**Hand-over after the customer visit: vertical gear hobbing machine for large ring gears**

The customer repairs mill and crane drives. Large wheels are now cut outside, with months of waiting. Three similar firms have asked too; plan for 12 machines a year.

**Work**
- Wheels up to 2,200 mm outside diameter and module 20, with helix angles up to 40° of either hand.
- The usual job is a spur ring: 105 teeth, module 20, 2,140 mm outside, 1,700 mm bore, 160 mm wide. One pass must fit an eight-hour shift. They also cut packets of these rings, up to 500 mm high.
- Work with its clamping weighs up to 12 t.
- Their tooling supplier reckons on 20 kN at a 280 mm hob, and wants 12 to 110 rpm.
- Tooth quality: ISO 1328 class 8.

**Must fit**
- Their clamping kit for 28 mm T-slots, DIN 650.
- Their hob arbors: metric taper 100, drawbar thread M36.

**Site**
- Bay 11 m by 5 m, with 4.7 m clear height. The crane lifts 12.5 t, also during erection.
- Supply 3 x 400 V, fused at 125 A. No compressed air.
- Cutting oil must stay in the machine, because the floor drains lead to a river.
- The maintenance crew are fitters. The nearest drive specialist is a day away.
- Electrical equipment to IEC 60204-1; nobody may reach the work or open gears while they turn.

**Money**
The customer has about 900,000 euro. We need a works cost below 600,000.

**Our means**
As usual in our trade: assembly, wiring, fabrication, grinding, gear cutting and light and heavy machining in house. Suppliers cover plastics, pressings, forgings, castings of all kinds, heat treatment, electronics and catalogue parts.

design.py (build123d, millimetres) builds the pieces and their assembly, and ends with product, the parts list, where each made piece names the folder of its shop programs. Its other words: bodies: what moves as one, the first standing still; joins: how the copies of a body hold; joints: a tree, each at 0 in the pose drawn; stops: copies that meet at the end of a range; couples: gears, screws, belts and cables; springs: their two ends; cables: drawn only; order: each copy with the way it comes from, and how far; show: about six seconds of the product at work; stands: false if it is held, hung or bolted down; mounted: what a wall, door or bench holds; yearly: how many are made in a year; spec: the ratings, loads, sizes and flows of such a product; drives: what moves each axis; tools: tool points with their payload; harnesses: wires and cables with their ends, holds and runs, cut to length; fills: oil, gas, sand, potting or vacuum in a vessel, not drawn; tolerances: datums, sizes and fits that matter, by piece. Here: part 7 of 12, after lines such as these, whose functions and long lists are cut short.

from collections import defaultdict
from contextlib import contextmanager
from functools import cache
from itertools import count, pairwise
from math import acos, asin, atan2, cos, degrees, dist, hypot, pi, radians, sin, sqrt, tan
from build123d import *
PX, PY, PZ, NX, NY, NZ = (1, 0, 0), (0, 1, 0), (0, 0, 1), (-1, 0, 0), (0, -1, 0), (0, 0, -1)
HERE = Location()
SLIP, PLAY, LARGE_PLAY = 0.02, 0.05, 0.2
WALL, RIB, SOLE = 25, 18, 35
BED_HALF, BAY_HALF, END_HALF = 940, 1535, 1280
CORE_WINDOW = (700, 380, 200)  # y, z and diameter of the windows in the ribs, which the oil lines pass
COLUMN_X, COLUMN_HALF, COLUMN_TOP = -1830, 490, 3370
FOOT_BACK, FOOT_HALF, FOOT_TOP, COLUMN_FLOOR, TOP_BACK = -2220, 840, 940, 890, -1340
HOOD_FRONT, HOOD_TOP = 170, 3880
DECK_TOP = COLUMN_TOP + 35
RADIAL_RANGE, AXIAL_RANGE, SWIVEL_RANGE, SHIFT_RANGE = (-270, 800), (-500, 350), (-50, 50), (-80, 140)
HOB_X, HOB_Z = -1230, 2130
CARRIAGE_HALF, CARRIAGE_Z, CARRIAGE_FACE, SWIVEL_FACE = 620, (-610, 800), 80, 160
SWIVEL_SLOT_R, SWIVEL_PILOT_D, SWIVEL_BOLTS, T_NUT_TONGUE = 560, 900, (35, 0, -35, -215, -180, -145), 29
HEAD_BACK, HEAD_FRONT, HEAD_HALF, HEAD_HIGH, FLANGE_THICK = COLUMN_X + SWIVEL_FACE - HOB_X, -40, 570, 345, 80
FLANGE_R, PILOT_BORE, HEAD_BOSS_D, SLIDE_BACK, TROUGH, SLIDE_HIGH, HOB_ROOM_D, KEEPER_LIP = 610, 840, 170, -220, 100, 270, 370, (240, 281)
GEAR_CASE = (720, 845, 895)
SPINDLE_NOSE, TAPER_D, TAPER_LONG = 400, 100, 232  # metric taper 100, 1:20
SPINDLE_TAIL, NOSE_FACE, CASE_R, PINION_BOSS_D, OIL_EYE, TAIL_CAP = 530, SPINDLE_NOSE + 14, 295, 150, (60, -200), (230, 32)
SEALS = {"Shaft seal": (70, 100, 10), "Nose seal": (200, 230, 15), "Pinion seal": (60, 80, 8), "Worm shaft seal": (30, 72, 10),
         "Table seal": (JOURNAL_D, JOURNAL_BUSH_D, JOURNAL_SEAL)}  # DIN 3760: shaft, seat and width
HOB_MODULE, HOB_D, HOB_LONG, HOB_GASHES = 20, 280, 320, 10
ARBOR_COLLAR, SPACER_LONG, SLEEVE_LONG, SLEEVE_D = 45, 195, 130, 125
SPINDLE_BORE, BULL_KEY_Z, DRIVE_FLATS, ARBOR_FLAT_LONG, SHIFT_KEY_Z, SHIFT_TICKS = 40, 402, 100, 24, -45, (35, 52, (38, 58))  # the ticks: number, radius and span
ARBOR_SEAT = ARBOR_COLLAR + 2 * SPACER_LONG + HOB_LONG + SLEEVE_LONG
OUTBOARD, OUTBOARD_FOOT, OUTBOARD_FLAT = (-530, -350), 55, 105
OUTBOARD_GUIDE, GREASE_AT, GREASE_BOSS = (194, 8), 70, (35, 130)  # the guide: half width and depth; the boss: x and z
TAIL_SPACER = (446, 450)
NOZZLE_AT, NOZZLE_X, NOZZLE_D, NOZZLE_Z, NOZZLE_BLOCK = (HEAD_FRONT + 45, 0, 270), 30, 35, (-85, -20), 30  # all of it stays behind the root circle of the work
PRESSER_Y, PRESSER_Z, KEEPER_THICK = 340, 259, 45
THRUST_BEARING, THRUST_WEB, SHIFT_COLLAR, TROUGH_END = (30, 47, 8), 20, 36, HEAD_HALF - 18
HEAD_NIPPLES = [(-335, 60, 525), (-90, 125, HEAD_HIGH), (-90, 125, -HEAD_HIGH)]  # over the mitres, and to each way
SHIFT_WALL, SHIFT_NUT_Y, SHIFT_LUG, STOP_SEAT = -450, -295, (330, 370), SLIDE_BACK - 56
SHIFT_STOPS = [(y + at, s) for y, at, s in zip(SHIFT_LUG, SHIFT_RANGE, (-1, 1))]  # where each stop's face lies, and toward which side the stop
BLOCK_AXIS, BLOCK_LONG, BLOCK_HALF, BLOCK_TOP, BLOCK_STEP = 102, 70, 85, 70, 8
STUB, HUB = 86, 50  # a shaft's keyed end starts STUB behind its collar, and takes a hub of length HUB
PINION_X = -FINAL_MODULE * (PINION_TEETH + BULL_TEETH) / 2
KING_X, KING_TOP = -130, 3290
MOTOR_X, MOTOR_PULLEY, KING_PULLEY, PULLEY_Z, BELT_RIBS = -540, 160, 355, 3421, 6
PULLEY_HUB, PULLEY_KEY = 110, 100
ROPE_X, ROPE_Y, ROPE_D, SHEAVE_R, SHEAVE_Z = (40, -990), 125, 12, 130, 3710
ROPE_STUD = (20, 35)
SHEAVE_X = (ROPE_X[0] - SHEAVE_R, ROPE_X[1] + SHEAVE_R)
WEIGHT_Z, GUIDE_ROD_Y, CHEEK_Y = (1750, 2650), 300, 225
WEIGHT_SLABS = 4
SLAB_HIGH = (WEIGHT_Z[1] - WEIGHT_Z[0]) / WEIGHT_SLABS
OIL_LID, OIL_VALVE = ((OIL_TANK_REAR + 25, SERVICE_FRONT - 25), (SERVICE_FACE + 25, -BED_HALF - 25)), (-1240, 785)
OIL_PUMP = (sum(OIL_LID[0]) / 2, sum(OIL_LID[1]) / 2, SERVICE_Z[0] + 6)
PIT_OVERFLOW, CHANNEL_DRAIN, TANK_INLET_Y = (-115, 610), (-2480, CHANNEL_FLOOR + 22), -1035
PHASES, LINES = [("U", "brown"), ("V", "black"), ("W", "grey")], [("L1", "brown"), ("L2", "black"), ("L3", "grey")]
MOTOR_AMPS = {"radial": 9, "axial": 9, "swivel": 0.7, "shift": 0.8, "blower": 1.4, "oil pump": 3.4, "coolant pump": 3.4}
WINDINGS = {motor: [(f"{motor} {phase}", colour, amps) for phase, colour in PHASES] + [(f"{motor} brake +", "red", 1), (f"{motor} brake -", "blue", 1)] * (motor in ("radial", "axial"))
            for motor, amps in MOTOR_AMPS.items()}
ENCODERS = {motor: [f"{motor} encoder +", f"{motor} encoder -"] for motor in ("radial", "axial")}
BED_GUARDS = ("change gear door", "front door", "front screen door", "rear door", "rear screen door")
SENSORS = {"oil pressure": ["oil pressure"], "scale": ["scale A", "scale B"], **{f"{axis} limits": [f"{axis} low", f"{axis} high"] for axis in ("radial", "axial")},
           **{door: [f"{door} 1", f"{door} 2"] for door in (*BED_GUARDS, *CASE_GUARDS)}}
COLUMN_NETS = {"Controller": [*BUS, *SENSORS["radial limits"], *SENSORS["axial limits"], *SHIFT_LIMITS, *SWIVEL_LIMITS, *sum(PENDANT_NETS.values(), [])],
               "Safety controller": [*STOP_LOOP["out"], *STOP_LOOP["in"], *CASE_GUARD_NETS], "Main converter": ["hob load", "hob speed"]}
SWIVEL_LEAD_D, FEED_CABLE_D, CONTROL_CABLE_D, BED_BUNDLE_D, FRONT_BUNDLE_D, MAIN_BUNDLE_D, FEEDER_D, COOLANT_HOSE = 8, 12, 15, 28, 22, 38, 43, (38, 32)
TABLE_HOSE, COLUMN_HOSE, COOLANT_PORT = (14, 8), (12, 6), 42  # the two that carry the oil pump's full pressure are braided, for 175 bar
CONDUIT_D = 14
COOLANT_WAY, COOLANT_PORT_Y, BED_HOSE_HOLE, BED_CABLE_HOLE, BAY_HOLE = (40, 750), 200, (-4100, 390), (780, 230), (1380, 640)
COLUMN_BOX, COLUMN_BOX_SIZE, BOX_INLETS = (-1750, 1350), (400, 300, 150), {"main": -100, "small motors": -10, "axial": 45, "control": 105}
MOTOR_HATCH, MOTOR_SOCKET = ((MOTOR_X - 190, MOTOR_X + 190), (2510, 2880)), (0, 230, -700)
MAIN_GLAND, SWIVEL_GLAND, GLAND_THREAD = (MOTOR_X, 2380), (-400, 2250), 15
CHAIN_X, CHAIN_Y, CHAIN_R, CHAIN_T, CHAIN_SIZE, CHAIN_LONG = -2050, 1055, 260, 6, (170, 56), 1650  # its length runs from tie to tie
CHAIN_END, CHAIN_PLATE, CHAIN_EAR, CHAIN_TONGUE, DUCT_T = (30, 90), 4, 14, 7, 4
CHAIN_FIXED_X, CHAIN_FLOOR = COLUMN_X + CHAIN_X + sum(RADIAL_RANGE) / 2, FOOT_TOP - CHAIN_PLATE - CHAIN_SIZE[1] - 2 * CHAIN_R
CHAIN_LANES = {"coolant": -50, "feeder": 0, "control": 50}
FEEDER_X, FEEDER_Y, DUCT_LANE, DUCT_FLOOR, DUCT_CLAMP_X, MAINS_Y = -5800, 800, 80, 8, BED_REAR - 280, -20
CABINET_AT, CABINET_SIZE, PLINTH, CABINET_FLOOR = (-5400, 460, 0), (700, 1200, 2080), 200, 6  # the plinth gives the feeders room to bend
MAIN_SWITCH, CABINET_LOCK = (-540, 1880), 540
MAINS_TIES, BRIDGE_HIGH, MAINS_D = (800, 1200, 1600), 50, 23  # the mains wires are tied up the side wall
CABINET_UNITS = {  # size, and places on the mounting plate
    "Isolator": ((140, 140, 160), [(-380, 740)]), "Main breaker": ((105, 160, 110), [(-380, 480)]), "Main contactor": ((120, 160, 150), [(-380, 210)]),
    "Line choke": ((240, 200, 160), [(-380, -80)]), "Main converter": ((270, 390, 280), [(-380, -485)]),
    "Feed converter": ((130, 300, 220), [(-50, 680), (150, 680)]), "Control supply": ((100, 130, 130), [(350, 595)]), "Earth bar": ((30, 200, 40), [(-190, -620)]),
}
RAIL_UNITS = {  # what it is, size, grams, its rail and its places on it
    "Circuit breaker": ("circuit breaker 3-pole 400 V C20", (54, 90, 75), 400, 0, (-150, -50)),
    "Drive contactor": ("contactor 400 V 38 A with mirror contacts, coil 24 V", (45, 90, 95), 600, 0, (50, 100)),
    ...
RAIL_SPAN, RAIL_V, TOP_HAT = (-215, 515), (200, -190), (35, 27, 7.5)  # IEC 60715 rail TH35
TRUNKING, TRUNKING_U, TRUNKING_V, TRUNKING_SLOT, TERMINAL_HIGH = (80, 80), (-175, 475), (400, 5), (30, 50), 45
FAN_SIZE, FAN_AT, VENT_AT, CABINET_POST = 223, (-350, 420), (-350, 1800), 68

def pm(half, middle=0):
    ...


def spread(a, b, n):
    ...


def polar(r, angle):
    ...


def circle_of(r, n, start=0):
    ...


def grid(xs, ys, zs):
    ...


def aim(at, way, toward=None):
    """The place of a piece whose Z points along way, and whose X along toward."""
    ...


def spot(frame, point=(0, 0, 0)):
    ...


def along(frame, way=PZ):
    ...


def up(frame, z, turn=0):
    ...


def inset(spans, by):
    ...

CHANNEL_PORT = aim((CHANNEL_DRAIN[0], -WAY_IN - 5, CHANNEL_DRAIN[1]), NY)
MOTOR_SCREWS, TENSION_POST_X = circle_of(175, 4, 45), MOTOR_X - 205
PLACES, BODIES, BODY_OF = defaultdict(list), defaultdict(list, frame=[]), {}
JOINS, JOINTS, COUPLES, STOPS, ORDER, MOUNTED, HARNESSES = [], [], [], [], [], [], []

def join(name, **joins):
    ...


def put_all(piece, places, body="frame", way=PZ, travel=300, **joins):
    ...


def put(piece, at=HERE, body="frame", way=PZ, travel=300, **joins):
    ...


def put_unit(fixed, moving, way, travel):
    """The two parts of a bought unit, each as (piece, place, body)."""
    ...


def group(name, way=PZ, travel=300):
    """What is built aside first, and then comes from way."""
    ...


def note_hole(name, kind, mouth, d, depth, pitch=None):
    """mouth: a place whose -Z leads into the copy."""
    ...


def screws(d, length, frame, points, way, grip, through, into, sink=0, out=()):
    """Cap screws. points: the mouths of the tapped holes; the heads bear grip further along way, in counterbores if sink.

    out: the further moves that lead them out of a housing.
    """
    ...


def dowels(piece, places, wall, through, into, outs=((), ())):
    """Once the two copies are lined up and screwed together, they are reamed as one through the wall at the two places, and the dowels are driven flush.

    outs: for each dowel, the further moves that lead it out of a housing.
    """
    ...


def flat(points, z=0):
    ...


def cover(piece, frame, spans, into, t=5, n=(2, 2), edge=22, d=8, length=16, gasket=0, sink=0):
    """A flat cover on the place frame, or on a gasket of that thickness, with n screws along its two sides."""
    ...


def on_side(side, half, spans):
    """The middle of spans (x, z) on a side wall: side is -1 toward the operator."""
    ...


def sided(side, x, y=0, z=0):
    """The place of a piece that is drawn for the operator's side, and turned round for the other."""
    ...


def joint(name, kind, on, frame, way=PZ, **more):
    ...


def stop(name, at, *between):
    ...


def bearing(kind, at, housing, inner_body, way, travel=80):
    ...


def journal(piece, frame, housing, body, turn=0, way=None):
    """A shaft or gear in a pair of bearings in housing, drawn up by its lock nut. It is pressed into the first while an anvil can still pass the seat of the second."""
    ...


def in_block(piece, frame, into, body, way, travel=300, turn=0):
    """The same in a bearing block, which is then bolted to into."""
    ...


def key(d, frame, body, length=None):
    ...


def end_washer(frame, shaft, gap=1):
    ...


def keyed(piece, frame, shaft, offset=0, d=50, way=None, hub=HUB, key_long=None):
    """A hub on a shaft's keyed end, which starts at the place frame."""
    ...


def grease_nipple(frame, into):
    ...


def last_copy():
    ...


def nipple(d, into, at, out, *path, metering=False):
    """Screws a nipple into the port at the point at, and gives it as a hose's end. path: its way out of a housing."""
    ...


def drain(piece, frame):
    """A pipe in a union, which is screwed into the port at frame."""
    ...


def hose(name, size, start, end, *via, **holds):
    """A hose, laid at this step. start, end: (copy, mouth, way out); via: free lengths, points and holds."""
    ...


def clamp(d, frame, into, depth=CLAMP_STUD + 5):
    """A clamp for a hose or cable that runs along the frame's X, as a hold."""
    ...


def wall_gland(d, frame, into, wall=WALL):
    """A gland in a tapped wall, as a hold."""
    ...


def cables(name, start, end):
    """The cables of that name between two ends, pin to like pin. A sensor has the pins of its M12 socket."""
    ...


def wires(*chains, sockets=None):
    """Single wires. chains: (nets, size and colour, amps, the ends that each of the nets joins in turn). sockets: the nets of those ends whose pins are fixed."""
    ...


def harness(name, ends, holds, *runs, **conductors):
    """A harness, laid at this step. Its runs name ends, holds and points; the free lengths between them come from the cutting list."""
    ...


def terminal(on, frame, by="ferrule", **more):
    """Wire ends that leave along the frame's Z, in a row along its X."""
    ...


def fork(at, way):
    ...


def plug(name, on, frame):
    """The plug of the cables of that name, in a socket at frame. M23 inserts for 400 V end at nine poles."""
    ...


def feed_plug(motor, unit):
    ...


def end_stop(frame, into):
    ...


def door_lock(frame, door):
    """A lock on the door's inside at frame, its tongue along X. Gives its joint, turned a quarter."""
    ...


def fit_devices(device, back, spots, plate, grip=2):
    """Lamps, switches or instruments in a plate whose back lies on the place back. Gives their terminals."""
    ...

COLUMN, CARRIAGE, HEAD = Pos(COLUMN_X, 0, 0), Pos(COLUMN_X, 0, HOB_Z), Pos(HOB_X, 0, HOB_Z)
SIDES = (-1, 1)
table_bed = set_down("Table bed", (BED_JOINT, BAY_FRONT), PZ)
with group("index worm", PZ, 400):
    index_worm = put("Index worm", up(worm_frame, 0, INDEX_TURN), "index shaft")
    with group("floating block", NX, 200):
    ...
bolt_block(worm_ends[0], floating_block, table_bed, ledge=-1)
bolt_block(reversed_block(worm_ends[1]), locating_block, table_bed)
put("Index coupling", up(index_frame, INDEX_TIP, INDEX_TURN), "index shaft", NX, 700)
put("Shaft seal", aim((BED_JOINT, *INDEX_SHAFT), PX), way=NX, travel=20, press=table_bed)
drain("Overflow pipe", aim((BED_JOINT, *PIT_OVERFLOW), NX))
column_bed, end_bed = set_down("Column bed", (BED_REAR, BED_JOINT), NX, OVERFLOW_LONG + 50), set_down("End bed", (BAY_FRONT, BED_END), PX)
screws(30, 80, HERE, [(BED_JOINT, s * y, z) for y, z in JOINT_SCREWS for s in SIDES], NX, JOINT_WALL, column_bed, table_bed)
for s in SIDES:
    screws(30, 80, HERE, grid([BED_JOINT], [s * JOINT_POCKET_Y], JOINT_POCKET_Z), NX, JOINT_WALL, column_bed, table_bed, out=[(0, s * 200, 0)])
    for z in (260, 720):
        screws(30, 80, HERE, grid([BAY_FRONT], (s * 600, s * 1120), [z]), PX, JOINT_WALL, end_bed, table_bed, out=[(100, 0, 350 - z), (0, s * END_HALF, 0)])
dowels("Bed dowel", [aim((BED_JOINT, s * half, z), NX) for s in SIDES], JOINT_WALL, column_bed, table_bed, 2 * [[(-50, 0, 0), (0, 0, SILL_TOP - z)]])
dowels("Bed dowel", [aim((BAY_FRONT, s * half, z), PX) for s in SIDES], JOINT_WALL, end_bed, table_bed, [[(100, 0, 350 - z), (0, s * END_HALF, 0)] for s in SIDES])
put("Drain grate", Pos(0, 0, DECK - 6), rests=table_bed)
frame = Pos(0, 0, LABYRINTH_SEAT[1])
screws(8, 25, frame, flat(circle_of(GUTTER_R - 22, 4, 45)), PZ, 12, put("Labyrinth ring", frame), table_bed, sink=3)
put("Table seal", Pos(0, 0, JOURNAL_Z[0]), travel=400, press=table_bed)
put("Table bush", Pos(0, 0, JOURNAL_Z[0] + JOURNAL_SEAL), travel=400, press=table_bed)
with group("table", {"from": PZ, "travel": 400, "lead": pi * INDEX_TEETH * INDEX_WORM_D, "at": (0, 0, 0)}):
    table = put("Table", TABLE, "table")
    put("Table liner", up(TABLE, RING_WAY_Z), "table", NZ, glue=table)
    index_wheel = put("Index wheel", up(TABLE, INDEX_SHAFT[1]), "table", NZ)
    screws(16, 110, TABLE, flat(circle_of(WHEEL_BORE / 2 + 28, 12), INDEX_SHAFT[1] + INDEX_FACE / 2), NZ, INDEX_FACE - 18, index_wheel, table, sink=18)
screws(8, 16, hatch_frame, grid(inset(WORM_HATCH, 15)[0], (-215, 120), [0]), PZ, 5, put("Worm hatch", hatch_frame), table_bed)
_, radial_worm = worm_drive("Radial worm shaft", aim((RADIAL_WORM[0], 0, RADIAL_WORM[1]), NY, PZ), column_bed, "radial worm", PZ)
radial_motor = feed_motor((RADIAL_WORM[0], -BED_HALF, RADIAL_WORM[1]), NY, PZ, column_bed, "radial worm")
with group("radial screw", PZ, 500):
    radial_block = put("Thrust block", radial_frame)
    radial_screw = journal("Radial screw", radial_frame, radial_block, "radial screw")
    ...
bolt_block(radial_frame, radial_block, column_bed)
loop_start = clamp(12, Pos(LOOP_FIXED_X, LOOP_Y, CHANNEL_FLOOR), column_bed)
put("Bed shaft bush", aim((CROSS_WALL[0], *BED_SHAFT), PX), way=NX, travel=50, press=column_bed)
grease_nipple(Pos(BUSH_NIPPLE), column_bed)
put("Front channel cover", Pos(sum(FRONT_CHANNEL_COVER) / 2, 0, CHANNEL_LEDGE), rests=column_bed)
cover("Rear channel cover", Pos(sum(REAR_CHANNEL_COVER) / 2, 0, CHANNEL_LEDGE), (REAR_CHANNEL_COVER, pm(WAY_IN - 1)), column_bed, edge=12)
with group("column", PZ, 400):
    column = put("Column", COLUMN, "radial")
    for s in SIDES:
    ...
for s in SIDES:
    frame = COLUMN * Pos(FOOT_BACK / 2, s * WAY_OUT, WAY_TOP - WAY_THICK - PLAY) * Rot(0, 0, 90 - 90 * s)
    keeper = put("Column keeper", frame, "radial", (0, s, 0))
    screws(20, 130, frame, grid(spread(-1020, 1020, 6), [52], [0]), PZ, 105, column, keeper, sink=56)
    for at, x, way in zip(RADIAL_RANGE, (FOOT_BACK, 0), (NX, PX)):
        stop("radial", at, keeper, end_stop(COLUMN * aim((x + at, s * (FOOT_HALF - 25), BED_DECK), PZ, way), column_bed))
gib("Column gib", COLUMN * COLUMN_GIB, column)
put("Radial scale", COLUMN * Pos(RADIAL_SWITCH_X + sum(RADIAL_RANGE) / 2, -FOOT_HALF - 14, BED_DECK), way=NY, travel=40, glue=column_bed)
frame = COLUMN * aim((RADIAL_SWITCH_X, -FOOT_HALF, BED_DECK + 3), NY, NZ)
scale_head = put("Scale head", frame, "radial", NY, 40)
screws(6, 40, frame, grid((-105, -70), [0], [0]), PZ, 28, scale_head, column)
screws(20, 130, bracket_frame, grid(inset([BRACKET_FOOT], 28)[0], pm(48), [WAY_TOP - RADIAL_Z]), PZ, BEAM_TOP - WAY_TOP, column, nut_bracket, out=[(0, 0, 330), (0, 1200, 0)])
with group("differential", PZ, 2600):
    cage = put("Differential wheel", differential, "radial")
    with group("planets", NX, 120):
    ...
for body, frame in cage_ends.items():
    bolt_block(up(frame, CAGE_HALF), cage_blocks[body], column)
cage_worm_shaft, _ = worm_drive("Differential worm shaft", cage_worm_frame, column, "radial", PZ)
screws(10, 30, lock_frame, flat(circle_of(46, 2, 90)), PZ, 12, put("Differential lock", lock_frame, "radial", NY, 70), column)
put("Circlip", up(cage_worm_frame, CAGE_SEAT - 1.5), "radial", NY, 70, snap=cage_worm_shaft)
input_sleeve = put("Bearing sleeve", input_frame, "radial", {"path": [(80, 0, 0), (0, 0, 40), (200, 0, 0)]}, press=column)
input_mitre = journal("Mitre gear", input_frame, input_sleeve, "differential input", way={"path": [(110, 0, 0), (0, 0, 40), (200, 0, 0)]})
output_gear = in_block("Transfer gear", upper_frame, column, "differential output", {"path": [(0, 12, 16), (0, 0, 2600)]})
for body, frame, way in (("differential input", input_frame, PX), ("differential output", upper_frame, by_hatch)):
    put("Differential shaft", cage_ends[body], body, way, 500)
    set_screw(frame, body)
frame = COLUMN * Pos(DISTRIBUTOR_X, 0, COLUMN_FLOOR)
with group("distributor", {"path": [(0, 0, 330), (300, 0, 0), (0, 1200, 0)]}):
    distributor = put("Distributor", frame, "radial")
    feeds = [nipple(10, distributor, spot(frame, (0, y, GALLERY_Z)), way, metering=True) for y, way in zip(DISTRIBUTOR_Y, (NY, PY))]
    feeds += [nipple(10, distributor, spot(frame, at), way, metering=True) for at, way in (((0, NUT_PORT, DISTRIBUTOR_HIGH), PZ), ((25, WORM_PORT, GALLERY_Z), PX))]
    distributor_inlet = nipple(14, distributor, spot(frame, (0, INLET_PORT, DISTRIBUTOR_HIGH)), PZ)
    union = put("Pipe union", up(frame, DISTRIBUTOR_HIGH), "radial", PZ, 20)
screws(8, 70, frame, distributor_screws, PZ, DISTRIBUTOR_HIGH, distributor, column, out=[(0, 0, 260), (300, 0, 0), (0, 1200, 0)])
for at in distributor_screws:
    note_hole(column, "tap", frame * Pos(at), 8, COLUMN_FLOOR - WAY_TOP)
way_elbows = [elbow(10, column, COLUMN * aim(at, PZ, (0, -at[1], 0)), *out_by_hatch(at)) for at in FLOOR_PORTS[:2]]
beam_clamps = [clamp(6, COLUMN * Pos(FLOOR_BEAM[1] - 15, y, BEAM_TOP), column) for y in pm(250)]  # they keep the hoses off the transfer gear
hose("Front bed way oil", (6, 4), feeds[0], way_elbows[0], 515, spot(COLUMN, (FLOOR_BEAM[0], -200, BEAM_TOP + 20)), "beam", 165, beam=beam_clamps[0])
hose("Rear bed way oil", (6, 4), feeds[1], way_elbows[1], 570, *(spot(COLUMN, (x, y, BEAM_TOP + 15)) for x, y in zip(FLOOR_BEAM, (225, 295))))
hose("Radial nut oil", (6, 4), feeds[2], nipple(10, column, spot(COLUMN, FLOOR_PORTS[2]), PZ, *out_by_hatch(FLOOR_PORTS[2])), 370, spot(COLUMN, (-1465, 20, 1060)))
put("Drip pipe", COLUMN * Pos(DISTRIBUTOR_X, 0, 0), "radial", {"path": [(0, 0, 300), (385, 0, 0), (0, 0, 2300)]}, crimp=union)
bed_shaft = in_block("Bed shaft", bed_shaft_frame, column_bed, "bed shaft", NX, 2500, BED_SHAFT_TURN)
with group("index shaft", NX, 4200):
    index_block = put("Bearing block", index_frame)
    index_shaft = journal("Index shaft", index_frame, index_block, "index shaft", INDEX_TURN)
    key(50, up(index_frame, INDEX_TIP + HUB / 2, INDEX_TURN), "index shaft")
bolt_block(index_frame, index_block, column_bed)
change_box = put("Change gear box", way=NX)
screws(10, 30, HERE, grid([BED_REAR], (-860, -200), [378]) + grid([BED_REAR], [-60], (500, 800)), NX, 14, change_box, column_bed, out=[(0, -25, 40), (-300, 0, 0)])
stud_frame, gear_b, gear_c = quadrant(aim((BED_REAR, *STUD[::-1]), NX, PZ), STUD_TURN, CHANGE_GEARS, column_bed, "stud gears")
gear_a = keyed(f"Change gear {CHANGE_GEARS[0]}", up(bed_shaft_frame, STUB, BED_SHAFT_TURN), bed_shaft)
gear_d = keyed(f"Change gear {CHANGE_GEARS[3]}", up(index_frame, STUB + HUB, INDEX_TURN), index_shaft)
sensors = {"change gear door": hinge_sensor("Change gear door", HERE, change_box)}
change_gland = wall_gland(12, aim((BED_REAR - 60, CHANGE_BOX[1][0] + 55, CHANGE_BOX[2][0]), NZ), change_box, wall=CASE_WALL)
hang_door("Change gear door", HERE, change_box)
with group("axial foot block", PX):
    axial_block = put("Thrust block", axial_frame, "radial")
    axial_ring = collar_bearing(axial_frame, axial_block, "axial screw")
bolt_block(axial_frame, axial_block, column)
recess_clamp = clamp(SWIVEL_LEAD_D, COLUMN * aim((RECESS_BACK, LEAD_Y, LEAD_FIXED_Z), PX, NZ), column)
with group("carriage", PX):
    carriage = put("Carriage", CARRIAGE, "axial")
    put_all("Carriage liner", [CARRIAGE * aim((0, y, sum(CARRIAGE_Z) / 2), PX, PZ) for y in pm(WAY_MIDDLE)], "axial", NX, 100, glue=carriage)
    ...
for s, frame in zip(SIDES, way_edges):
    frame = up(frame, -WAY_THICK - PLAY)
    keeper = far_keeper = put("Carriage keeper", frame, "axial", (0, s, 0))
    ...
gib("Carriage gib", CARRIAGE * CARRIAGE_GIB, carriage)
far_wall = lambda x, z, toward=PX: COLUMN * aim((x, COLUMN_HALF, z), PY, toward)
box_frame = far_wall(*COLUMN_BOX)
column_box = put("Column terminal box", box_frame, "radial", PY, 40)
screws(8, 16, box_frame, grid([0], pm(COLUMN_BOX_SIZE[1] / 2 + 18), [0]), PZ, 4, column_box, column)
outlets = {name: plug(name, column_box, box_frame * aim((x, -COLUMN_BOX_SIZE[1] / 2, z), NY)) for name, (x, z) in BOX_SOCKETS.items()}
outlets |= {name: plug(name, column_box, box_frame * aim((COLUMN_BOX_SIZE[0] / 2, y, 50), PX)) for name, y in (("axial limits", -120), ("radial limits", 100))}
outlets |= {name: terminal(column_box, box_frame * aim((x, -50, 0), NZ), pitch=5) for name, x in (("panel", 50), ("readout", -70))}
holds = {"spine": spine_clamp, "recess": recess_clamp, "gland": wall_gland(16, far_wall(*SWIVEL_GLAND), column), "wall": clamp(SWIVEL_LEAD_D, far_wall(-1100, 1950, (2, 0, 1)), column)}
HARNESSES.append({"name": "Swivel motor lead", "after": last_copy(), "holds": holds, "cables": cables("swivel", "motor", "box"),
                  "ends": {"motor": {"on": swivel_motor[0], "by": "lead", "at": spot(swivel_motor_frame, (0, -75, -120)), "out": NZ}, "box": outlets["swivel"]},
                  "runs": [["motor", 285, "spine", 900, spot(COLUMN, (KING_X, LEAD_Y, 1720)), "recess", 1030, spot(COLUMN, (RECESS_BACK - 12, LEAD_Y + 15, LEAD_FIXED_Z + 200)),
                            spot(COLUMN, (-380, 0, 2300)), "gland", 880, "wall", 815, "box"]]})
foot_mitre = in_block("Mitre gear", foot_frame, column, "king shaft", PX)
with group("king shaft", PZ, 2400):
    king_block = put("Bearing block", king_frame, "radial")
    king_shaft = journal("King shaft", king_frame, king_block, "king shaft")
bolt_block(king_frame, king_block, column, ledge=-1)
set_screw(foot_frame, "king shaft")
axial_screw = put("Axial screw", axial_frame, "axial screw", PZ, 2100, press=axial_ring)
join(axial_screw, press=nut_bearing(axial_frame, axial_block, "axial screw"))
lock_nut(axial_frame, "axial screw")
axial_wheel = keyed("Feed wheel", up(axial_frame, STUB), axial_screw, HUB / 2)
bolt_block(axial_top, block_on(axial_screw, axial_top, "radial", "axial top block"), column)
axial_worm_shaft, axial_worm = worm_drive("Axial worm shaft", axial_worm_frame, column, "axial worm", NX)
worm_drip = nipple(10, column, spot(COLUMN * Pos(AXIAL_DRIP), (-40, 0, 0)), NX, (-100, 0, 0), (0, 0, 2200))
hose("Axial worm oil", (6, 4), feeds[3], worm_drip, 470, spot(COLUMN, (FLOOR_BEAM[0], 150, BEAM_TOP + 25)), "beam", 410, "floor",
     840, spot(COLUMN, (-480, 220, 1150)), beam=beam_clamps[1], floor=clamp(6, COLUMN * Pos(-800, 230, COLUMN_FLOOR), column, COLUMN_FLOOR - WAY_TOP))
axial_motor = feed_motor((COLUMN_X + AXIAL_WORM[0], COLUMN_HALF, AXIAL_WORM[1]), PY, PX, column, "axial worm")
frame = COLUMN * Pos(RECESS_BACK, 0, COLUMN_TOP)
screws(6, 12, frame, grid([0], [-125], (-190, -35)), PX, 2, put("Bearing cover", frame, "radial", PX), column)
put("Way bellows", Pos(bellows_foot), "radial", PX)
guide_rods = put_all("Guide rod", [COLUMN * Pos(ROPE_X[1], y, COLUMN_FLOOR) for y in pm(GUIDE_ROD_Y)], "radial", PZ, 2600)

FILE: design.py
for k in range(WEIGHT_SLABS):
    frame = up(COLUMN * Pos(ROPE_X[1], 0, WEIGHT_Z[0]), k * SLAB_HIGH, 180 * k)
    slab = put("Counterweight", frame, "counterweight", PZ, 1700)
    if k:
        screws(20, 130, frame, flat([(150, 220), (-150, -140)]), PZ, 90, slab, counterweight, sink=SLAB_HIGH - 90)
    counterweight = slab  # at last the top one, which the ropes hold
rope_ends = {carriage: (ROPE_X[0], HOB_Z + CARRIAGE_Z[1]), counterweight: (ROPE_X[1], WEIGHT_Z[1])}
for name, (x, z) in rope_ends.items():
    places = [COLUMN * Pos(x, y, z) for y in pm(ROPE_Y)]
    put_all("Rope terminal", places, BODY_OF[name], PZ, 50)
    for at in places:
        note_hole(name, "tap", at, ROPE_STUD[0], ROPE_STUD[1] + 9)
motor_frame = COLUMN * Pos(MOTOR_X, 0, COLUMN_TOP)
sheave_frames = {body: COLUMN * aim((x, 0, SHEAVE_Z), PY) for body, x in zip(("front sheave", "rear sheave"), SHEAVE_X)}
sheaves = {}
with group("drive deck", PZ, 1100):
    deck = put("Drive deck", COLUMN, "radial")
    cheeks = put_all("Sheave cheek", [COLUMN * Pos(0, y, 0) for y in pm(CHEEK_Y)], "radial")
    for y, cheek in zip(pm(CHEEK_Y), cheeks):
        screws(16, 60, COLUMN, grid((-920, -730, -350), [y], [DECK_TOP]), NZ, DECK_TOP - COLUMN_TOP, deck, cheek)
    main_motor = put_unit(("Main motor", motor_frame, "radial"), ("Main motor shaft", motor_frame, "main motor"), NZ, 200)
    rear_screws = [(x, y) for x, y in MOTOR_SCREWS if x < 0]
    frame = COLUMN * Pos(MOTOR_X + rear_screws[0][0], 0, DECK_TOP)
    tension_bar, tension_post = put("Tension bar", frame, "radial", PZ, 40), put("Tension post", COLUMN * Pos(TENSION_POST_X, 0, DECK_TOP), "radial", PZ, 40, press=deck)
    screws(16, 55, motor_frame, flat(at for at in MOTOR_SCREWS if at not in rear_screws), PZ, DECK_TOP - COLUMN_TOP, None, main_motor[0])
    screws(16, 80, motor_frame, flat(rear_screws), PZ, DECK_TOP - COLUMN_TOP + 25, tension_bar, main_motor[0])
    screws(12, 90, frame, [(-25, 0, 13)], NX, MOTOR_X + rear_screws[0][0] - TENSION_POST_X - 10, tension_post, tension_bar, sink=5)
    note_hole(tension_bar, "tap", frame * aim((-25, 0, 13), NX), 12, 50)
screws(16, 60, COLUMN, grid(spread(-1240, -300, 3), pm(435), [COLUMN_TOP]), PZ, DECK_TOP - COLUMN_TOP, deck, column)
for y, rod in zip(pm(GUIDE_ROD_Y), guide_rods):
    screws(16, 60, COLUMN, [(ROPE_X[1], y, COLUMN_TOP)], PZ, DECK_TOP - COLUMN_TOP, deck, rod)
holds = {"wall": clamp(MAIN_BUNDLE_D, far_wall(-1400, 2150, (3, 0, 2)), column), "gland": wall_gland(50, far_wall(*MAIN_GLAND), column)}
HARNESSES.append({"name": "Main motor cable", "after": last_copy(), "holds": holds, "cables": cables("main", "box", "motor"),
                  "ends": {"box": outlets["main"], "motor": plug("main", main_motor[0], motor_frame * aim(MOTOR_SOCKET, NZ))},
                  "runs": [{"via": ["box", 815, "wall", 1110, spot(far_wall(*MAIN_GLAND), (-200, 20, 240)), "gland", 405, "motor"], "cover": "sleeve"}]})
holds = {"wall": clamp(FEED_CABLE_D, far_wall(-950, 1720), column)}
HARNESSES.append({"name": "Axial motor cable", "after": last_copy(), "holds": holds, "cables": cables("axial", "box", "motor"),
                  "ends": {"box": outlets["axial"], "motor": feed_plug("axial", axial_motor)}, "runs": [["box", 790, "wall", 865, "motor"]]})
cover("Motor hatch", COLUMN * on_side(1, COLUMN_HALF, MOTOR_HATCH), MOTOR_HATCH, column)
motor_pulley = keyed("Motor pulley", COLUMN * Pos(MOTOR_X, 0, PULLEY_Z), main_motor[1], hub=PULLEY_HUB, key_long=PULLEY_KEY)
king_pulley = keyed("King pulley", COLUMN * Pos(KING_X, 0, PULLEY_Z), king_shaft, hub=PULLEY_HUB, key_long=PULLEY_KEY)
belt = put("Drive belt", COLUMN * Pos(KING_X, 0, PULLEY_Z), "radial", {"in_place": "wound"})
for body, frame in sheave_frames.items():
    with group(body):
        sheaves[body] = put("Sheave", frame, body)
        rings = [bearing("Sheave bearing", up(frame, z), sheaves[body], "radial", way) for z, way in ((-ROPE_Y - 22, NY), (ROPE_Y + 2, PY))]
        for side in (frame, frame * Rot(180, 0, 0)):
            put("Sheave spacer", side, "radial", along(side), 40)
    end_washer(up(frame, CHEEK_Y + 20), put("Sheave axle", frame, "radial", NY, 520, press=rings), gap=0)
hood = put("Hood", COLUMN, "radial", PZ, 520)
for y, cheek in zip(pm(CHEEK_Y), cheeks):
    screws(12, 30, COLUMN, grid((-900, -60), [y], [HOOD_TOP - 12]), PZ, 12, hood, cheek)

# ---- hob head
t_nut_frames = {a: HEAD * Rot(a, 0, 0) * aim((HEAD_BACK - 23 - PLAY, 0, SWIVEL_SLOT_R), PX, PZ) for a in SWIVEL_BOLTS}
t_nuts = [put("Swivel T-nut", frame, "swivel", {"turn": {"at": spot(HEAD), "axis": PX, "angle": -90 - a}, "from": PX, "travel": 60}) for a, frame in t_nut_frames.items()]
shift_frame, head_mitre_frame = (HEAD * aim((PINION_X, y, 0), PY) for y in (SHIFT_WALL, BLOCK_AXIS))
axis_mitre_frame = HEAD * aim((PINION_X - BLOCK_AXIS, 0, 0), NX, PZ)
with group("swivel head", PX):
    head = put("Swivel head", HEAD, "swivel")
    frame = HEAD * aim((HEAD_BACK, 0, 0), PX)
    swivel_gear = put("Swivel gear", frame, "swivel", NX, 100)
    screws(12, 90, frame, flat(circle_of(262, 6, 30)), NZ, 59, swivel_gear, head, sink=13)
    with group("shift screw", {"path": [(0, 200, 0), (400, 0, 0)]}):
        shift_screw = put("Shift screw", shift_frame, "shift screw")
        put("Thrust bearing", up(shift_frame, THRUST_WEB), "shift screw", NY, 200)
        shift_nut = put("Shift nut", up(shift_frame, SHIFT_NUT_Y - SHIFT_WALL), "shift", PY, 240)
    put("Thrust bearing", shift_frame, "shift screw", NY, 200)
    key(30, up(shift_frame, SHIFT_KEY_Z), "shift screw")
    shift_motor = put_unit(("Shift motor", shift_frame, "swivel"), ("Shift motor shaft", shift_frame, "shift screw"), NY, 200)
    screws(8, 100, shift_frame, grid(pm(42), pm(45), [0]), NZ, 88, shift_motor[0], head)
    frame = HEAD * aim((PINION_X + 32, SHIFT_WALL, 235), NY)
    head_box = put("Head terminal box", frame, "swivel", NY, 150)
    screws(6, 12, frame, grid([0], pm(42), [0]), PZ, 3, head_box, head)
    HARNESSES.append({"name": "Shift motor lead", "after": head_box, "runs": [["motor", 140, "box"]],
                      "ends": {"motor": {"on": shift_motor[0], "by": "lead", "at": spot(shift_frame, (32, -62, -45)), "out": PZ},
                               "box": {"on": head_box, "by": "ferrule", "at": spot(frame, (0, -35, 45)), "out": NZ}},
                      "cables": cables("shift", "motor", "box")})
    screws(6, 12, HEAD, grid((-350, -80), [-HEAD_HALF], pm(322)), NY, 5, put("Head end cover", HEAD * Pos(0, -HEAD_HALF, 0), "swivel", NY, 60), head)
    frame = shift_frame * aim((0, 0, -90), NZ)
    screws(12, 40, frame, [(0, 0, 70)], PZ, 20, put("Shift dial", frame, "shift screw", NY, 90), shift_screw)
    shift_stops = [end_stop(HEAD * aim((STOP_SEAT, y, 25 - TROUGH), PX, (0, s, 0)), head) for y, s in SHIFT_STOPS]
    axis_mitre = journal("Mitre gear", axis_mitre_frame, head, "axis mitre")
    head_mitre = in_block("Mitre gear", head_mitre_frame, head, "head mitre", PX, 400)
    for at in HEAD_NIPPLES:
        grease_nipple(HEAD * aim(at, PZ if at[2] > 0 else NZ), head)
for frame, t_nut in zip(t_nut_frames.values(), t_nuts):
    screws(16, 110, frame, [(0, 0, T_NUT_TONGUE)], PZ, FLANGE_THICK + 23 + PLAY - T_NUT_TONGUE, head, t_nut)
spindle_frame, pinion_frame = HEAD * aim((0, SPINDLE_NOSE, 0), PY), HEAD * aim((PINION_X, GEAR_CASE[1] + 5, 0), PY, NX)
with group("hob slide", PX, 400):
    slide = put("Hob slide", HEAD, "shift")
    ring = bearing("Nose bearing", up(spindle_frame, 40), slide, "hob", NY)
    put("Nose seal", HEAD * aim((0, NOSE_FACE, 0), PY), "shift", NY, 40, press=slide)
    put("Pinion seal", HEAD * aim((PINION_X, GEAR_CASE[0] + WALL - SEALS["Pinion seal"][2], 0), PY), "shift", PY, 150, press=slide)
    put("Filler plug", HEAD * Pos(0, GEAR_CASE[1] - 50, CASE_R + 5), "shift", PZ, 20)
    put("Drain plug", HEAD * aim((0, GEAR_CASE[1] - 50, -CASE_R - 5), NZ), "shift", NZ, 20)
    spindle = put("Hob spindle", spindle_frame, "hob", NY, 600, press=ring)
    key(130, up(spindle_frame, BULL_KEY_Z), "hob")
    bull_gear = put("Bull gear", up(spindle_frame, 360), "hob", PY, 200)
    put("Tail spacer", up(spindle_frame, TAIL_SPACER[0]), "hob", PY, 100)
for at, name in zip(SHIFT_RANGE, shift_stops):
    stop("shift", at, slide, name)
screws(12, 40, HEAD, grid([SLIDE_BACK], pm(18, SHIFT_NUT_Y), pm(38)), PX, 22, slide, shift_nut, sink=22)
for frame in (HEAD * Rot(180, 0, 0) * Pos(HEAD_FRONT, 0, 0), HEAD * Pos(HEAD_FRONT, 0, 0)):
    slide_keeper = put("Slide keeper", frame, "swivel", PX, 60)
    screws(16, 55, frame, grid([0], spread(-500, 500, 5), [318]), PX, 28, slide_keeper, head, sink=17)
    places = [frame * aim((KEEPER_THICK, y, PRESSER_Z), PX) for y in pm(PRESSER_Y)]
    put_all("Slide presser", places, "swivel", PX, 50)
    for at in places:
        note_hole(slide_keeper, "tap", at, 24, KEEPER_THICK, 1.5)
with group("gear case cover", PY, 950):
    case_cover = put("Gear case cover", HEAD, "shift")
    join(spindle, press=bearing("Tail bearing", up(spindle_frame, 450), case_cover, "hob", PY))
    pinion_shaft = journal("Pinion shaft", pinion_frame, case_cover, "pinion shaft")
case_screws = [*(polar(280, a) for a in (-110, -55, 0, 55, 110)), *((PINION_X + x, z) for x, z in (polar(95, a) for a in (135, -135)))]
screws(12, 60, HEAD, [(x, GEAR_CASE[1], z) for x, z in case_screws], PY, 37, case_cover, slide, sink=13)
dowels("Case dowel", [HEAD * aim((x, GEAR_CASE[1], z), PY) for x, z in (polar(280, 27), (PINION_X - 95, 0))], GEAR_CASE[2] - GEAR_CASE[1], case_cover, slide)
put("Spindle nut", up(spindle_frame, 488), "hob", PY, 40)
frame = HEAD * aim((0, GEAR_CASE[2], 0), PY)
tail_cap = put("Tail cap", frame, "shift", PY, 60)
screws(8, 45, frame, flat(circle_of(100, 3)), PZ, TAIL_CAP[1], tail_cap, case_cover)
put("Shaft seal", frame * aim((0, 0, TAIL_CAP[1]), NZ), "shift", PY, 30, press=tail_cap)
put("Oil eye", HEAD * aim((OIL_EYE[0], GEAR_CASE[2], OIL_EYE[1]), PY), "shift", PY, 20)
keyed("Flywheel", up(pinion_frame, STUB), pinion_shaft)
frame = HEAD * aim((PINION_X, GEAR_CASE[2], 0), PY)
screws(10, 150, frame, flat(circle_of(177, 4, 45)), PZ, 128, put("Flywheel guard", frame, "shift", PY, 150), case_cover)
arbor_frame = HEAD * aim((0, SPINDLE_NOSE, 0), NY)
with group("arbor and hob", NY):
    put("Arbor 80", arbor_frame, "hob")
    put("Spacer 80", up(arbor_frame, ARBOR_COLLAR), "hob", NY, 950)
    key(80, up(arbor_frame, SPINDLE_NOSE), "hob")
    for piece, z in (("Hob", SPINDLE_NOSE), ("Spacer 80", SPINDLE_NOSE + HOB_LONG / 2), ("Arbor sleeve", ARBOR_SEAT - SLEEVE_LONG), ("Arbor nut", ARBOR_SEAT)):
        put(piece, up(arbor_frame, z), "hob", NY, 750)
put("Drawbar", up(spindle_frame, SPINDLE_TAIL), "hob", PY, 380)
with group("outboard bearing", NY, 240):
    outboard = put("Outboard bearing", HEAD, "shift")
    put("Outboard bush", HEAD * aim((0, OUTBOARD[1], 0), NY) * Rot(0, 0, degrees(acos(GREASE_BOSS[0] / 80))), "shift", PY, 160, press=outboard)
    grease_nipple(HEAD * Pos(GREASE_BOSS[0], OUTBOARD[1] - GREASE_AT, GREASE_BOSS[1]), outboard)
screws(16, 80, HEAD, grid([HEAD_FRONT], inset([OUTBOARD], 45)[0], pm(212)), PX, OUTBOARD_FOOT, outboard, slide)
frame = HEAD * Pos(NOZZLE_AT)
with group("coolant nozzle", PX):
    coolant_block = put("Coolant block", frame, "swivel")
    put("Coolant nozzle", frame * Pos(NOZZLE_X, 0, 0), "swivel", NZ, 40, weld=coolant_block)
screws(8, 70, frame, grid([0], pm(34), [0]), PX, 2 * NOZZLE_X, coolant_block, slide_keeper)

# ---- coolant and current reach the head in two bows over its top, which take up the swivel
head_top = lambda x, y=0, toward=NY: HEAD * aim((x, y, HEAD_HIGH), PZ, toward)
hose("Head coolant", COOLANT_HOSE, nipple(COOLANT_PORT, carriage, spot(CARRIAGE, (CARRIAGE_FACE, COOLANT_PORT_Y, COOLANT_WAY[1])), PX),
     nipple(COOLANT_PORT, coolant_block, spot(frame, (NOZZLE_X, 0, NOZZLE_BLOCK)), PZ), 1280, spot(HEAD, (-100, 80, 830)))
carriage_top = lambda y, toward: CARRIAGE * aim((58, y, CARRIAGE_Z[1]), PZ, toward)
holds = {"low": clamp(SWIVEL_LEAD_D, far_wall(-1640, 2150, (1, 0, 2)), column), "high": clamp(SWIVEL_LEAD_D, far_wall(-1000, 2980), column),
         "corner": clamp(SWIVEL_LEAD_D, carriage_top(590, NY), carriage), "carriage": clamp(CONDUIT_D, carriage_top(300, (1, -1, 0)), carriage),
         "head": clamp(CONDUIT_D, head_top(-160), head), "gland": wall_gland(16, head_top(PINION_X + 32, SHIFT_WALL - 45), head, wall=HEAD_HIGH - 290)}
harness("Shift motor cable", {"box": outlets["shift"], "motor": terminal(head_box, HEAD * Pos(PINION_X + 32, SHIFT_WALL - 45, 270), "lead")}, holds,
        ["box", "low", "high", spot(COLUMN, (-400, 760, 2950)), "corner", "carriage"], {"via": ["carriage", spot(HEAD, (-200, 220, 640)), "head"], "cover": "conduit 10"},
        ["head", spot(HEAD, (-250, -420, 450)), "gland", "motor"], cables=cables("shift", "box", "motor"))

# ---- cabinet: the hob drive's units stand one under the other, the rest on two rails between wire trunking
cabinet = Pos(CABINET_AT)
deep, wide, high = CABINET_SIZE
plate_frame, fan_frame = cabinet * aim((32 - deep, 0, (high + PLINTH) / 2), PX), cabinet * aim((FAN_AT[0], wide / 2, FAN_AT[1]), PY)
STARTERS, FEEDS = [motor for motor in MOTOR_AMPS if motor not in ("radial", "axial")], ["radial", "axial"]
ROLES = {"Feed converter": FEEDS, "Motor starter": STARTERS, "Circuit breaker": ["feed breaker", "small breaker"], "Drive contactor": ["feed contactor", "small contactor"]}
units = {}  # role: copy, place on the plate, size
duct_floor = put("Duct floor", Pos(0, FEEDER_Y, 0), way=PY)
MOUNTED.append(duct_floor)

with group("cabinet", NX):
    floor_plate = put("Cabinet floor", up(cabinet, PLINTH))
    MOUNTED += put_all("Cabinet plinth", [cabinet * sided(s, -deep / 2, wide / 2 - 40) for s in SIDES], way=NZ, weld=floor_plate)
    floor_glands = {name: wall_gland(d, Pos(FEEDER_X, y, PLINTH + CABINET_FLOOR), floor_plate, wall=CABINET_FLOOR)
                    for name, d, y in (("mains", 40, MAINS_Y), ("bed", 40, FEEDER_Y - DUCT_LANE), ("feeder", 63, FEEDER_Y), ("control", 25, FEEDER_Y + DUCT_LANE))}
    shell = put("Cabinet shell", cabinet, weld=floor_plate)
    mounting_plate = put("Mounting plate", plate_frame, way=PX, weld=shell)
    cabinet_lid = put("Cabinet lid", up(cabinet, high - 3), weld=shell)
    put_all("Cabinet eye", [cabinet * Pos(at) for at in grid(*inset([(-deep, 0), pm(wide / 2)], 60), [high])], weld=cabinet_lid)
    bridge_frames = [aim((FEEDER_X, CABINET_AT[1] + 2 - wide / 2, z), PY) for z in MAINS_TIES]
    bridges = put_all("Tie bridge", bridge_frames, way={"path": [(0, 100, 0), (700, 0, 0)]}, weld=shell)
    fit_devices("Main switch", cabinet * aim((0, 2 - wide / 2, 0), NY), [MAIN_SWITCH], shell)
    for piece, (size, spots) in CABINET_UNITS.items():
        for role, at in zip(ROLES.get(piece, [piece]), spots):
            units[role] = put(piece, plate_frame * Pos(*at), way=PX, travel=750), at, size
            screws(6, 12, plate_frame * Pos(*at), grid([0], pm(size[1] / 2 + 10), [0]), PZ, 4, units[role][0], mounting_plate)
    rails = put_all("Top-hat rail", [plate_frame * Pos(0, v) for v in RAIL_V], way=PX, travel=750)
    for rail, v in zip(rails, RAIL_V):
        screws(5, 12, plate_frame, grid(inset([RAIL_SPAN], 10)[0], [v], [0]), PZ, 1, rail, mounting_plate)
    trunking = put_all("Wire trunking", [plate_frame * Pos(0, v) for v in TRUNKING_V], way=PX, travel=750, glue=mounting_plate)  # by its self-adhesive back
    for piece, (_, size, _, row, us) in RAIL_UNITS.items():
        for role, u in zip(ROLES.get(piece, [piece]), us):
            units[role] = put(piece, plate_frame * Pos(u, RAIL_V[row], TOP_HAT[2]), way=PX, travel=750, snap=rails[row]), (u, RAIL_V[row]), size
    fan = put("Cabinet fan", fan_frame, way=PY, snap=shell)
    put("Outlet filter", cabinet * aim((VENT_AT[0], wide / 2, VENT_AT[1]), PY), way=PY, snap=shell)


def unit_end(role, way, shift=0, pitch=5):
    """The terminals of a cabinet unit on its side toward way, which is a direction on the mounting plate."""
    name, at, size = units[role]
    edge = [middle + s * side / 2 for middle, s, side in zip(at, way, size)]
    return terminal(name, plate_frame * aim((*edge, min(TERMINAL_HIGH, size[2] - 15)), way) * Pos(shift, 0, 0), pitch=pitch)


def lines(label):
    return [f"{label} {line}" for line, _ in LINES]


on_plate = lambda u, v, w=TERMINAL_HIGH: spot(plate_frame, (u, v, w))
HEAVY, FEED_WIRE, SIGNAL_WIRE = "50 mm2 black 600 V", "6 mm2 black 600 V", "0.5 mm2 blue"
ends = {"mains": {"by": "open", "at": (FEEDER_X, MAINS_Y, 10), "out": PZ}, "Isolator": unit_end("Isolator", PY, pitch=30), "Earth bar": unit_end("Earth bar", NY)}
ties = {f"tie {k + 1}": {"tie": name, "at": spot(frame, (0, 0, BRIDGE_HIGH + MAINS_D / 2)), "along": PZ} for k, (name, frame) in enumerate(zip(bridges, bridge_frames))}
harness("Mains", ends, ties | {"gland": floor_glands["mains"], "fork": fork((FEEDER_X, MAINS_Y, PLINTH + 140), PZ)}, {"via": ["mains", "gland", "fork"], "cover": "ties"}, ["fork", "Earth bar"],
        {"via": ["fork", *ties, on_plate(-540, 760, 260), on_plate(-420, 915, 120), "Isolator"], "cover": "ties"},
        wires=wires((lines("mains"), HEAVY, 100, "mains", "Isolator"), (["PE"], "25 mm2 green-yellow", 0, "mains", "Earth bar")))
hob_drive = ["Isolator", "Main breaker", "Main contactor", "Line choke", "Main converter"]
for upper, lower in zip(hob_drive, hob_drive[1:]):
    harness(f"{lower} links", {f"{role} {line}": unit_end(role, way, shift) for role, way in ((upper, NY), (lower, PY)) for (line, _), shift in zip(LINES, spread(-30, 30, 3))}, {},
            *([f"{upper} {line}", f"{lower} {line}"] for line, _ in LINES),
            wires=wires(*(([net], HEAVY, 85, f"{upper} {line}", f"{lower} {line}") for net, (line, _) in zip(lines(upper.lower()), LINES))))

# The safety controller has two ways to stop: it drops the three contactors, whose mirror contacts it reads back, and it takes the enable from converters and starters.
# It comes on again only with a reset from the start button. The controller works the starters, and the converters over its bus
rows = ({**{role: (role, NY) for role in (*FEEDS, "Control supply")}, **{f"{role} in": (role, PY) for role, (_, (_, v), _) in units.items() if v == RAIL_V[0]}},
        {**{f"{role} out": (role, NY) for role, (_, (_, v), _) in units.items() if v == RAIL_V[0]}, **{role: (role, PY) for role, (_, (_, v), _) in units.items() if v == RAIL_V[1]}})
ends = {name: unit_end(*side) for row in rows for name, side in row.items()}
ends |= {role: unit_end(role, PX, pitch=10) for role in ("Isolator", "Main contactor", "Earth bar")}
ends |= {"Main converter": unit_end("Main converter", PX, 140), "fan": terminal(fan, fan_frame * aim((-FAN_SIZE / 2, 0, -70), NX), "lead")}
for name in ("Controller", "Safety controller", "Control terminals"):
    ends[name]["pitch"] = 3.2
holds, runs, riser = {}, [], TRUNKING_U[0] - 55
for k, (row, v) in enumerate(zip(rows, TRUNKING_V)):
    slot_of = {name: min(units[role][1][0], TRUNKING_U[1] - (75 if k else 125)) for name, (role, _) in row.items()}
    slots = sorted(set(slot_of.values()))
    holds |= {f"riser {k}": fork(on_plate(riser, v + 60), PZ), **{f"slot {k} {u}": fork(on_plate(u, v), PY) for u in slots}}
    runs += [[f"riser {k}", f"slot {k} {slots[0]}"], {"via": [f"slot {k} {u}" for u in slots], "in": trunking[k]}, *([f"slot {k} {u}", name] for name, u in slot_of.items())]
holds["riser 2"] = fork(on_plate(riser + 35, -270), PZ)
runs += [{"via": ["Isolator", "riser 0", "riser 1", "riser 2", "Earth bar"], "cover": "ties"}, ["riser 1", "Main contactor"], ["riser 2", "Main converter"],
         [f"slot 1 {slots[-1]}", on_plate(TRUNKING_U[1] + 65, -60), "fan"]]
harness("Cabinet wiring", ends, holds, *runs, wires=wires(
    (lines("isolator"), "16 mm2 black 600 V", 28, "Isolator", "feed breaker in", "small breaker in"),
    (lines("feed breaker"), FEED_WIRE, 16, "feed breaker out", "feed contactor out"), (lines("feeds"), FEED_WIRE, 16, "feed contactor in", *FEEDS),
    (lines("small breaker"), FEED_WIRE, 11, "small contactor out", "small breaker out", "Control supply"),
    (lines("small motors"), FEED_WIRE, 10, "small contactor in", *(f"{motor} in" for motor in STARTERS)),
    *(([net for net, *_ in cores], "2.5 mm2 black 600 V" if motor in FEEDS else "1.5 mm2 black 600 V", MOTOR_AMPS[motor], motor + " out" * (motor in STARTERS), "Power terminals")
      for motor, cores in WINDINGS.items()),
    (["PE"], "6 mm2 green-yellow", 0, "Power terminals", "Earth bar", *FEEDS, "Control supply"), (["PE"], "25 mm2 green-yellow", 0, "Earth bar", "Main converter"),
    (["+24V", "0V"], "1 mm2 blue", 5, "Control supply", "Safety controller", "Controller", "Control terminals", "fan"),
    (["drives on", "coil return"], SIGNAL_WIRE, 1, "Main contactor", "Safety controller", "feed contactor out", "small contactor out"),
    *(([f"mirror {k + 1}"], SIGNAL_WIRE, 0.1, *pair) for k, pair in enumerate(pairwise(("Safety controller", "Main contactor", "feed contactor out", "small contactor out", "Safety controller")))),
    (["converter enable"], SIGNAL_WIRE, 0.1, "Main converter", "Safety controller", *FEEDS), (["drives ready", "reset"], SIGNAL_WIRE, 0.1, "Safety controller", "Controller"),
    *((nets, SIGNAL_WIRE, 0.1, motor, "Power terminals") for motor, nets in ENCODERS.items()),
    (["starter return"], SIGNAL_WIRE, 0.5, "Safety controller", *(f"{motor} out" for motor in STARTERS)),
    *(([f"{motor} on", f"{motor} reverse"][:1 + (motor in ("swivel", "shift"))], SIGNAL_WIRE, 0.1, "Controller", f"{motor} out") for motor in STARTERS),
    (["drive bus A", "drive bus B"], SIGNAL_WIRE, 0.1, "Main converter", "Controller", *FEEDS),
    *((nets, SIGNAL_WIRE, 0.1, role, "Control terminals") for role, nets in COLUMN_NETS.items()), (SENSORS["oil pressure"], SIGNAL_WIRE, 0.1, "Controller", "Control terminals"),
    *((SENSORS[door], SIGNAL_WIRE, 0.1, "Safety controller", "Control terminals") for door in BED_GUARDS)))

# ---- the feeders, through the floor duct and the chain to the column
duct_clamps = {name: clamp(d, Pos(DUCT_CLAMP_X, FEEDER_Y + lane, DUCT_FLOOR), duct_floor, DUCT_FLOOR)
               for name, d, lane in (("bed", BED_BUNDLE_D, -DUCT_LANE), ("feeder", FEEDER_D, 0), ("control", CONTROL_CABLE_D, DUCT_LANE))}
down_duct = lambda lane: ["gland", *((FEEDER_X + dx, FEEDER_Y + lane, z) for dx, z in ((45, 80), (200, 36), (600, 34))), "floor"]
tray_frame, arm_frame = Pos(CHAIN_FIXED_X, CHAIN_Y, CHAIN_FLOOR), COLUMN * Pos(CHAIN_X, CHAIN_Y, FOOT_TOP + CHAIN_T)
chain_tray, chain_arm = put("Chain tray", tray_frame, way=PY), put("Chain arm", arm_frame, "radial", PY)
screws(10, 25, tray_frame, grid((-20, 700), [BED_HALF - CHAIN_Y], [68]), PY, CHAIN_T, chain_tray, column_bed)
screws(10, 25, arm_frame, grid(pm(60), [FOOT_HALF - 70 - CHAIN_Y], [-CHAIN_T]), PZ, CHAIN_T, chain_arm, column)
chain_foot, chain_loop = put_unit(("Chain foot", tray_frame, "frame"), ("Chain loop", tray_frame, "radial"), {"path": [(115, 0, 0), (0, 0, 700)]}, 0)
screws(6, 20, tray_frame, grid([sum(CHAIN_END) / 2], pm((CHAIN_SIZE[0] + CHAIN_EAR) / 2), [0]), NZ, CHAIN_T, chain_tray, chain_foot)
screws(6, 20, arm_frame, grid([sum(CHAIN_END) / 2], pm((CHAIN_SIZE[0] + CHAIN_EAR) / 2), [-CHAIN_T]), PZ, CHAIN_T, chain_arm, chain_loop)


def chain_ties(lane, d):
    """The ties at both ends of a lane of the chain, for a line of the diameter d."""
    y, z = CHAIN_LANES[lane], CHAIN_TONGUE + d / 2
    return {"tray": {"tie": chain_foot, "at": spot(tray_frame, (0, y, z)), "along": PX}, "arm": {"tie": chain_loop, "at": spot(arm_frame, (0, y, -CHAIN_T - CHAIN_PLATE - z)), "along": PX}}


inlets = {f"{name} inlet": plug(name, column_box, box_frame * aim((-COLUMN_BOX_SIZE[0] / 2, y, 70), NX, PZ)) for name, y in BOX_INLETS.items()}
in_chain = {"via": ["tray", "arm"], "chain": True}
harness("Control feeder", {"cabinet": unit_end("Control terminals", NY, 30, 3.2), "box": inlets.pop("control inlet")},
        {"gland": floor_glands["control"], "floor": duct_clamps["control"], **chain_ties("control", CONTROL_CABLE_D)},
        ["cabinet", *down_duct(DUCT_LANE), (-4150, CHAIN_Y + 60, 200), "tray"], in_chain, ["arm", "box"], cables=cables("control", "cabinet", "box"))
ends = {"main": unit_end("Main converter", PX, -60, 22) | {"at": on_plate(-245, -485, 200)}, "axial": unit_end("Power terminals", NY, 15), "small motors": unit_end("Power terminals", NY, 65)}
harness("Feeder", ends | inlets, {"cabinet": fork((FEEDER_X, FEEDER_Y, PLINTH + 150), NZ), "gland": floor_glands["feeder"], "floor": duct_clamps["feeder"], **chain_ties("feeder", FEEDER_D)},
        *([name, "cabinet"] for name in ends), {"via": ["cabinet", *down_duct(0), (-4150, CHAIN_Y - 20, 130), "tray"], "cover": "ties"}, in_chain,
        *(["arm", *[spot(COLUMN, (-2290, 830, 1170))] * (name == "main inlet"), name] for name in inlets),
        cables=[cable for name in ends for cable in cables(name, name, f"{name} inlet")])
cabinet_post = put("Cabinet post", cabinet, way=PX)
screws(6, 12, cabinet, [(-28, 0, PLINTH + CABINET_FLOOR)], PZ, 4, cabinet_post, floor_plate, out=[(0, 100, 0), (200, 0, 0)])
screws(6, 8, cabinet, [(-28, 0, high - 3)], NZ, 4, cabinet_post, cabinet_lid, out=[(0, 100, 0), (200, 0, 0)])
for s, body in zip(SIDES, ("left cabinet door", "right cabinet door")):
    frame = cabinet * Pos(22, s * (wide / 2 - 10), (high + PLINTH) / 2) * Rot(0, 0, 90) * Rot(0, 90 + 90 * s, 0)
    with group(body, {"path": [(0, 12 * s, 0), (300, 0, 0)]}):
        door = put("Cabinet door", frame, body)
        unlocked = door_lock(frame * aim((CABINET_LOCK, -4, 0), PY), door)
        put("Door lock nut", frame * aim((CABINET_LOCK, -6, 0), NY), body, PX, 30)
    for z in pm(750):
        pin, eye = put_unit(("Hinge pin half", up(frame, z), "frame"), ("Hinge eye half", up(frame, z), body), (0, s, 0), 40)
        join(pin, weld=shell)
        join(eye, weld=door)
    joint(body, "hinge", "frame", frame, NZ, range=(0, 218), holds_by="hand", after=unlocked)
    stop(body, 0, door, shell)

# ---- oil unit
oil_tank = put("Oil tank", way=NY)
screws(16, 40, HERE, grid(inset(OIL_LID, 90)[0], [-BED_HALF], (190, 275)), NY, 15, oil_tank, column_bed, out=[(0, -80, 0), (0, 0, 400)])
window = lambda x, dy=0, dz=0: (x, dy - CORE_WINDOW[0], dz + CORE_WINDOW[1])
drain_pipe = drain("Drain pipe", CHANNEL_PORT)
frame, tank_inlet = Pos(OIL_PUMP), aim((CHANNEL_DRAIN[0], TANK_INLET_Y, OIL_PUMP[2]), PZ, PY)
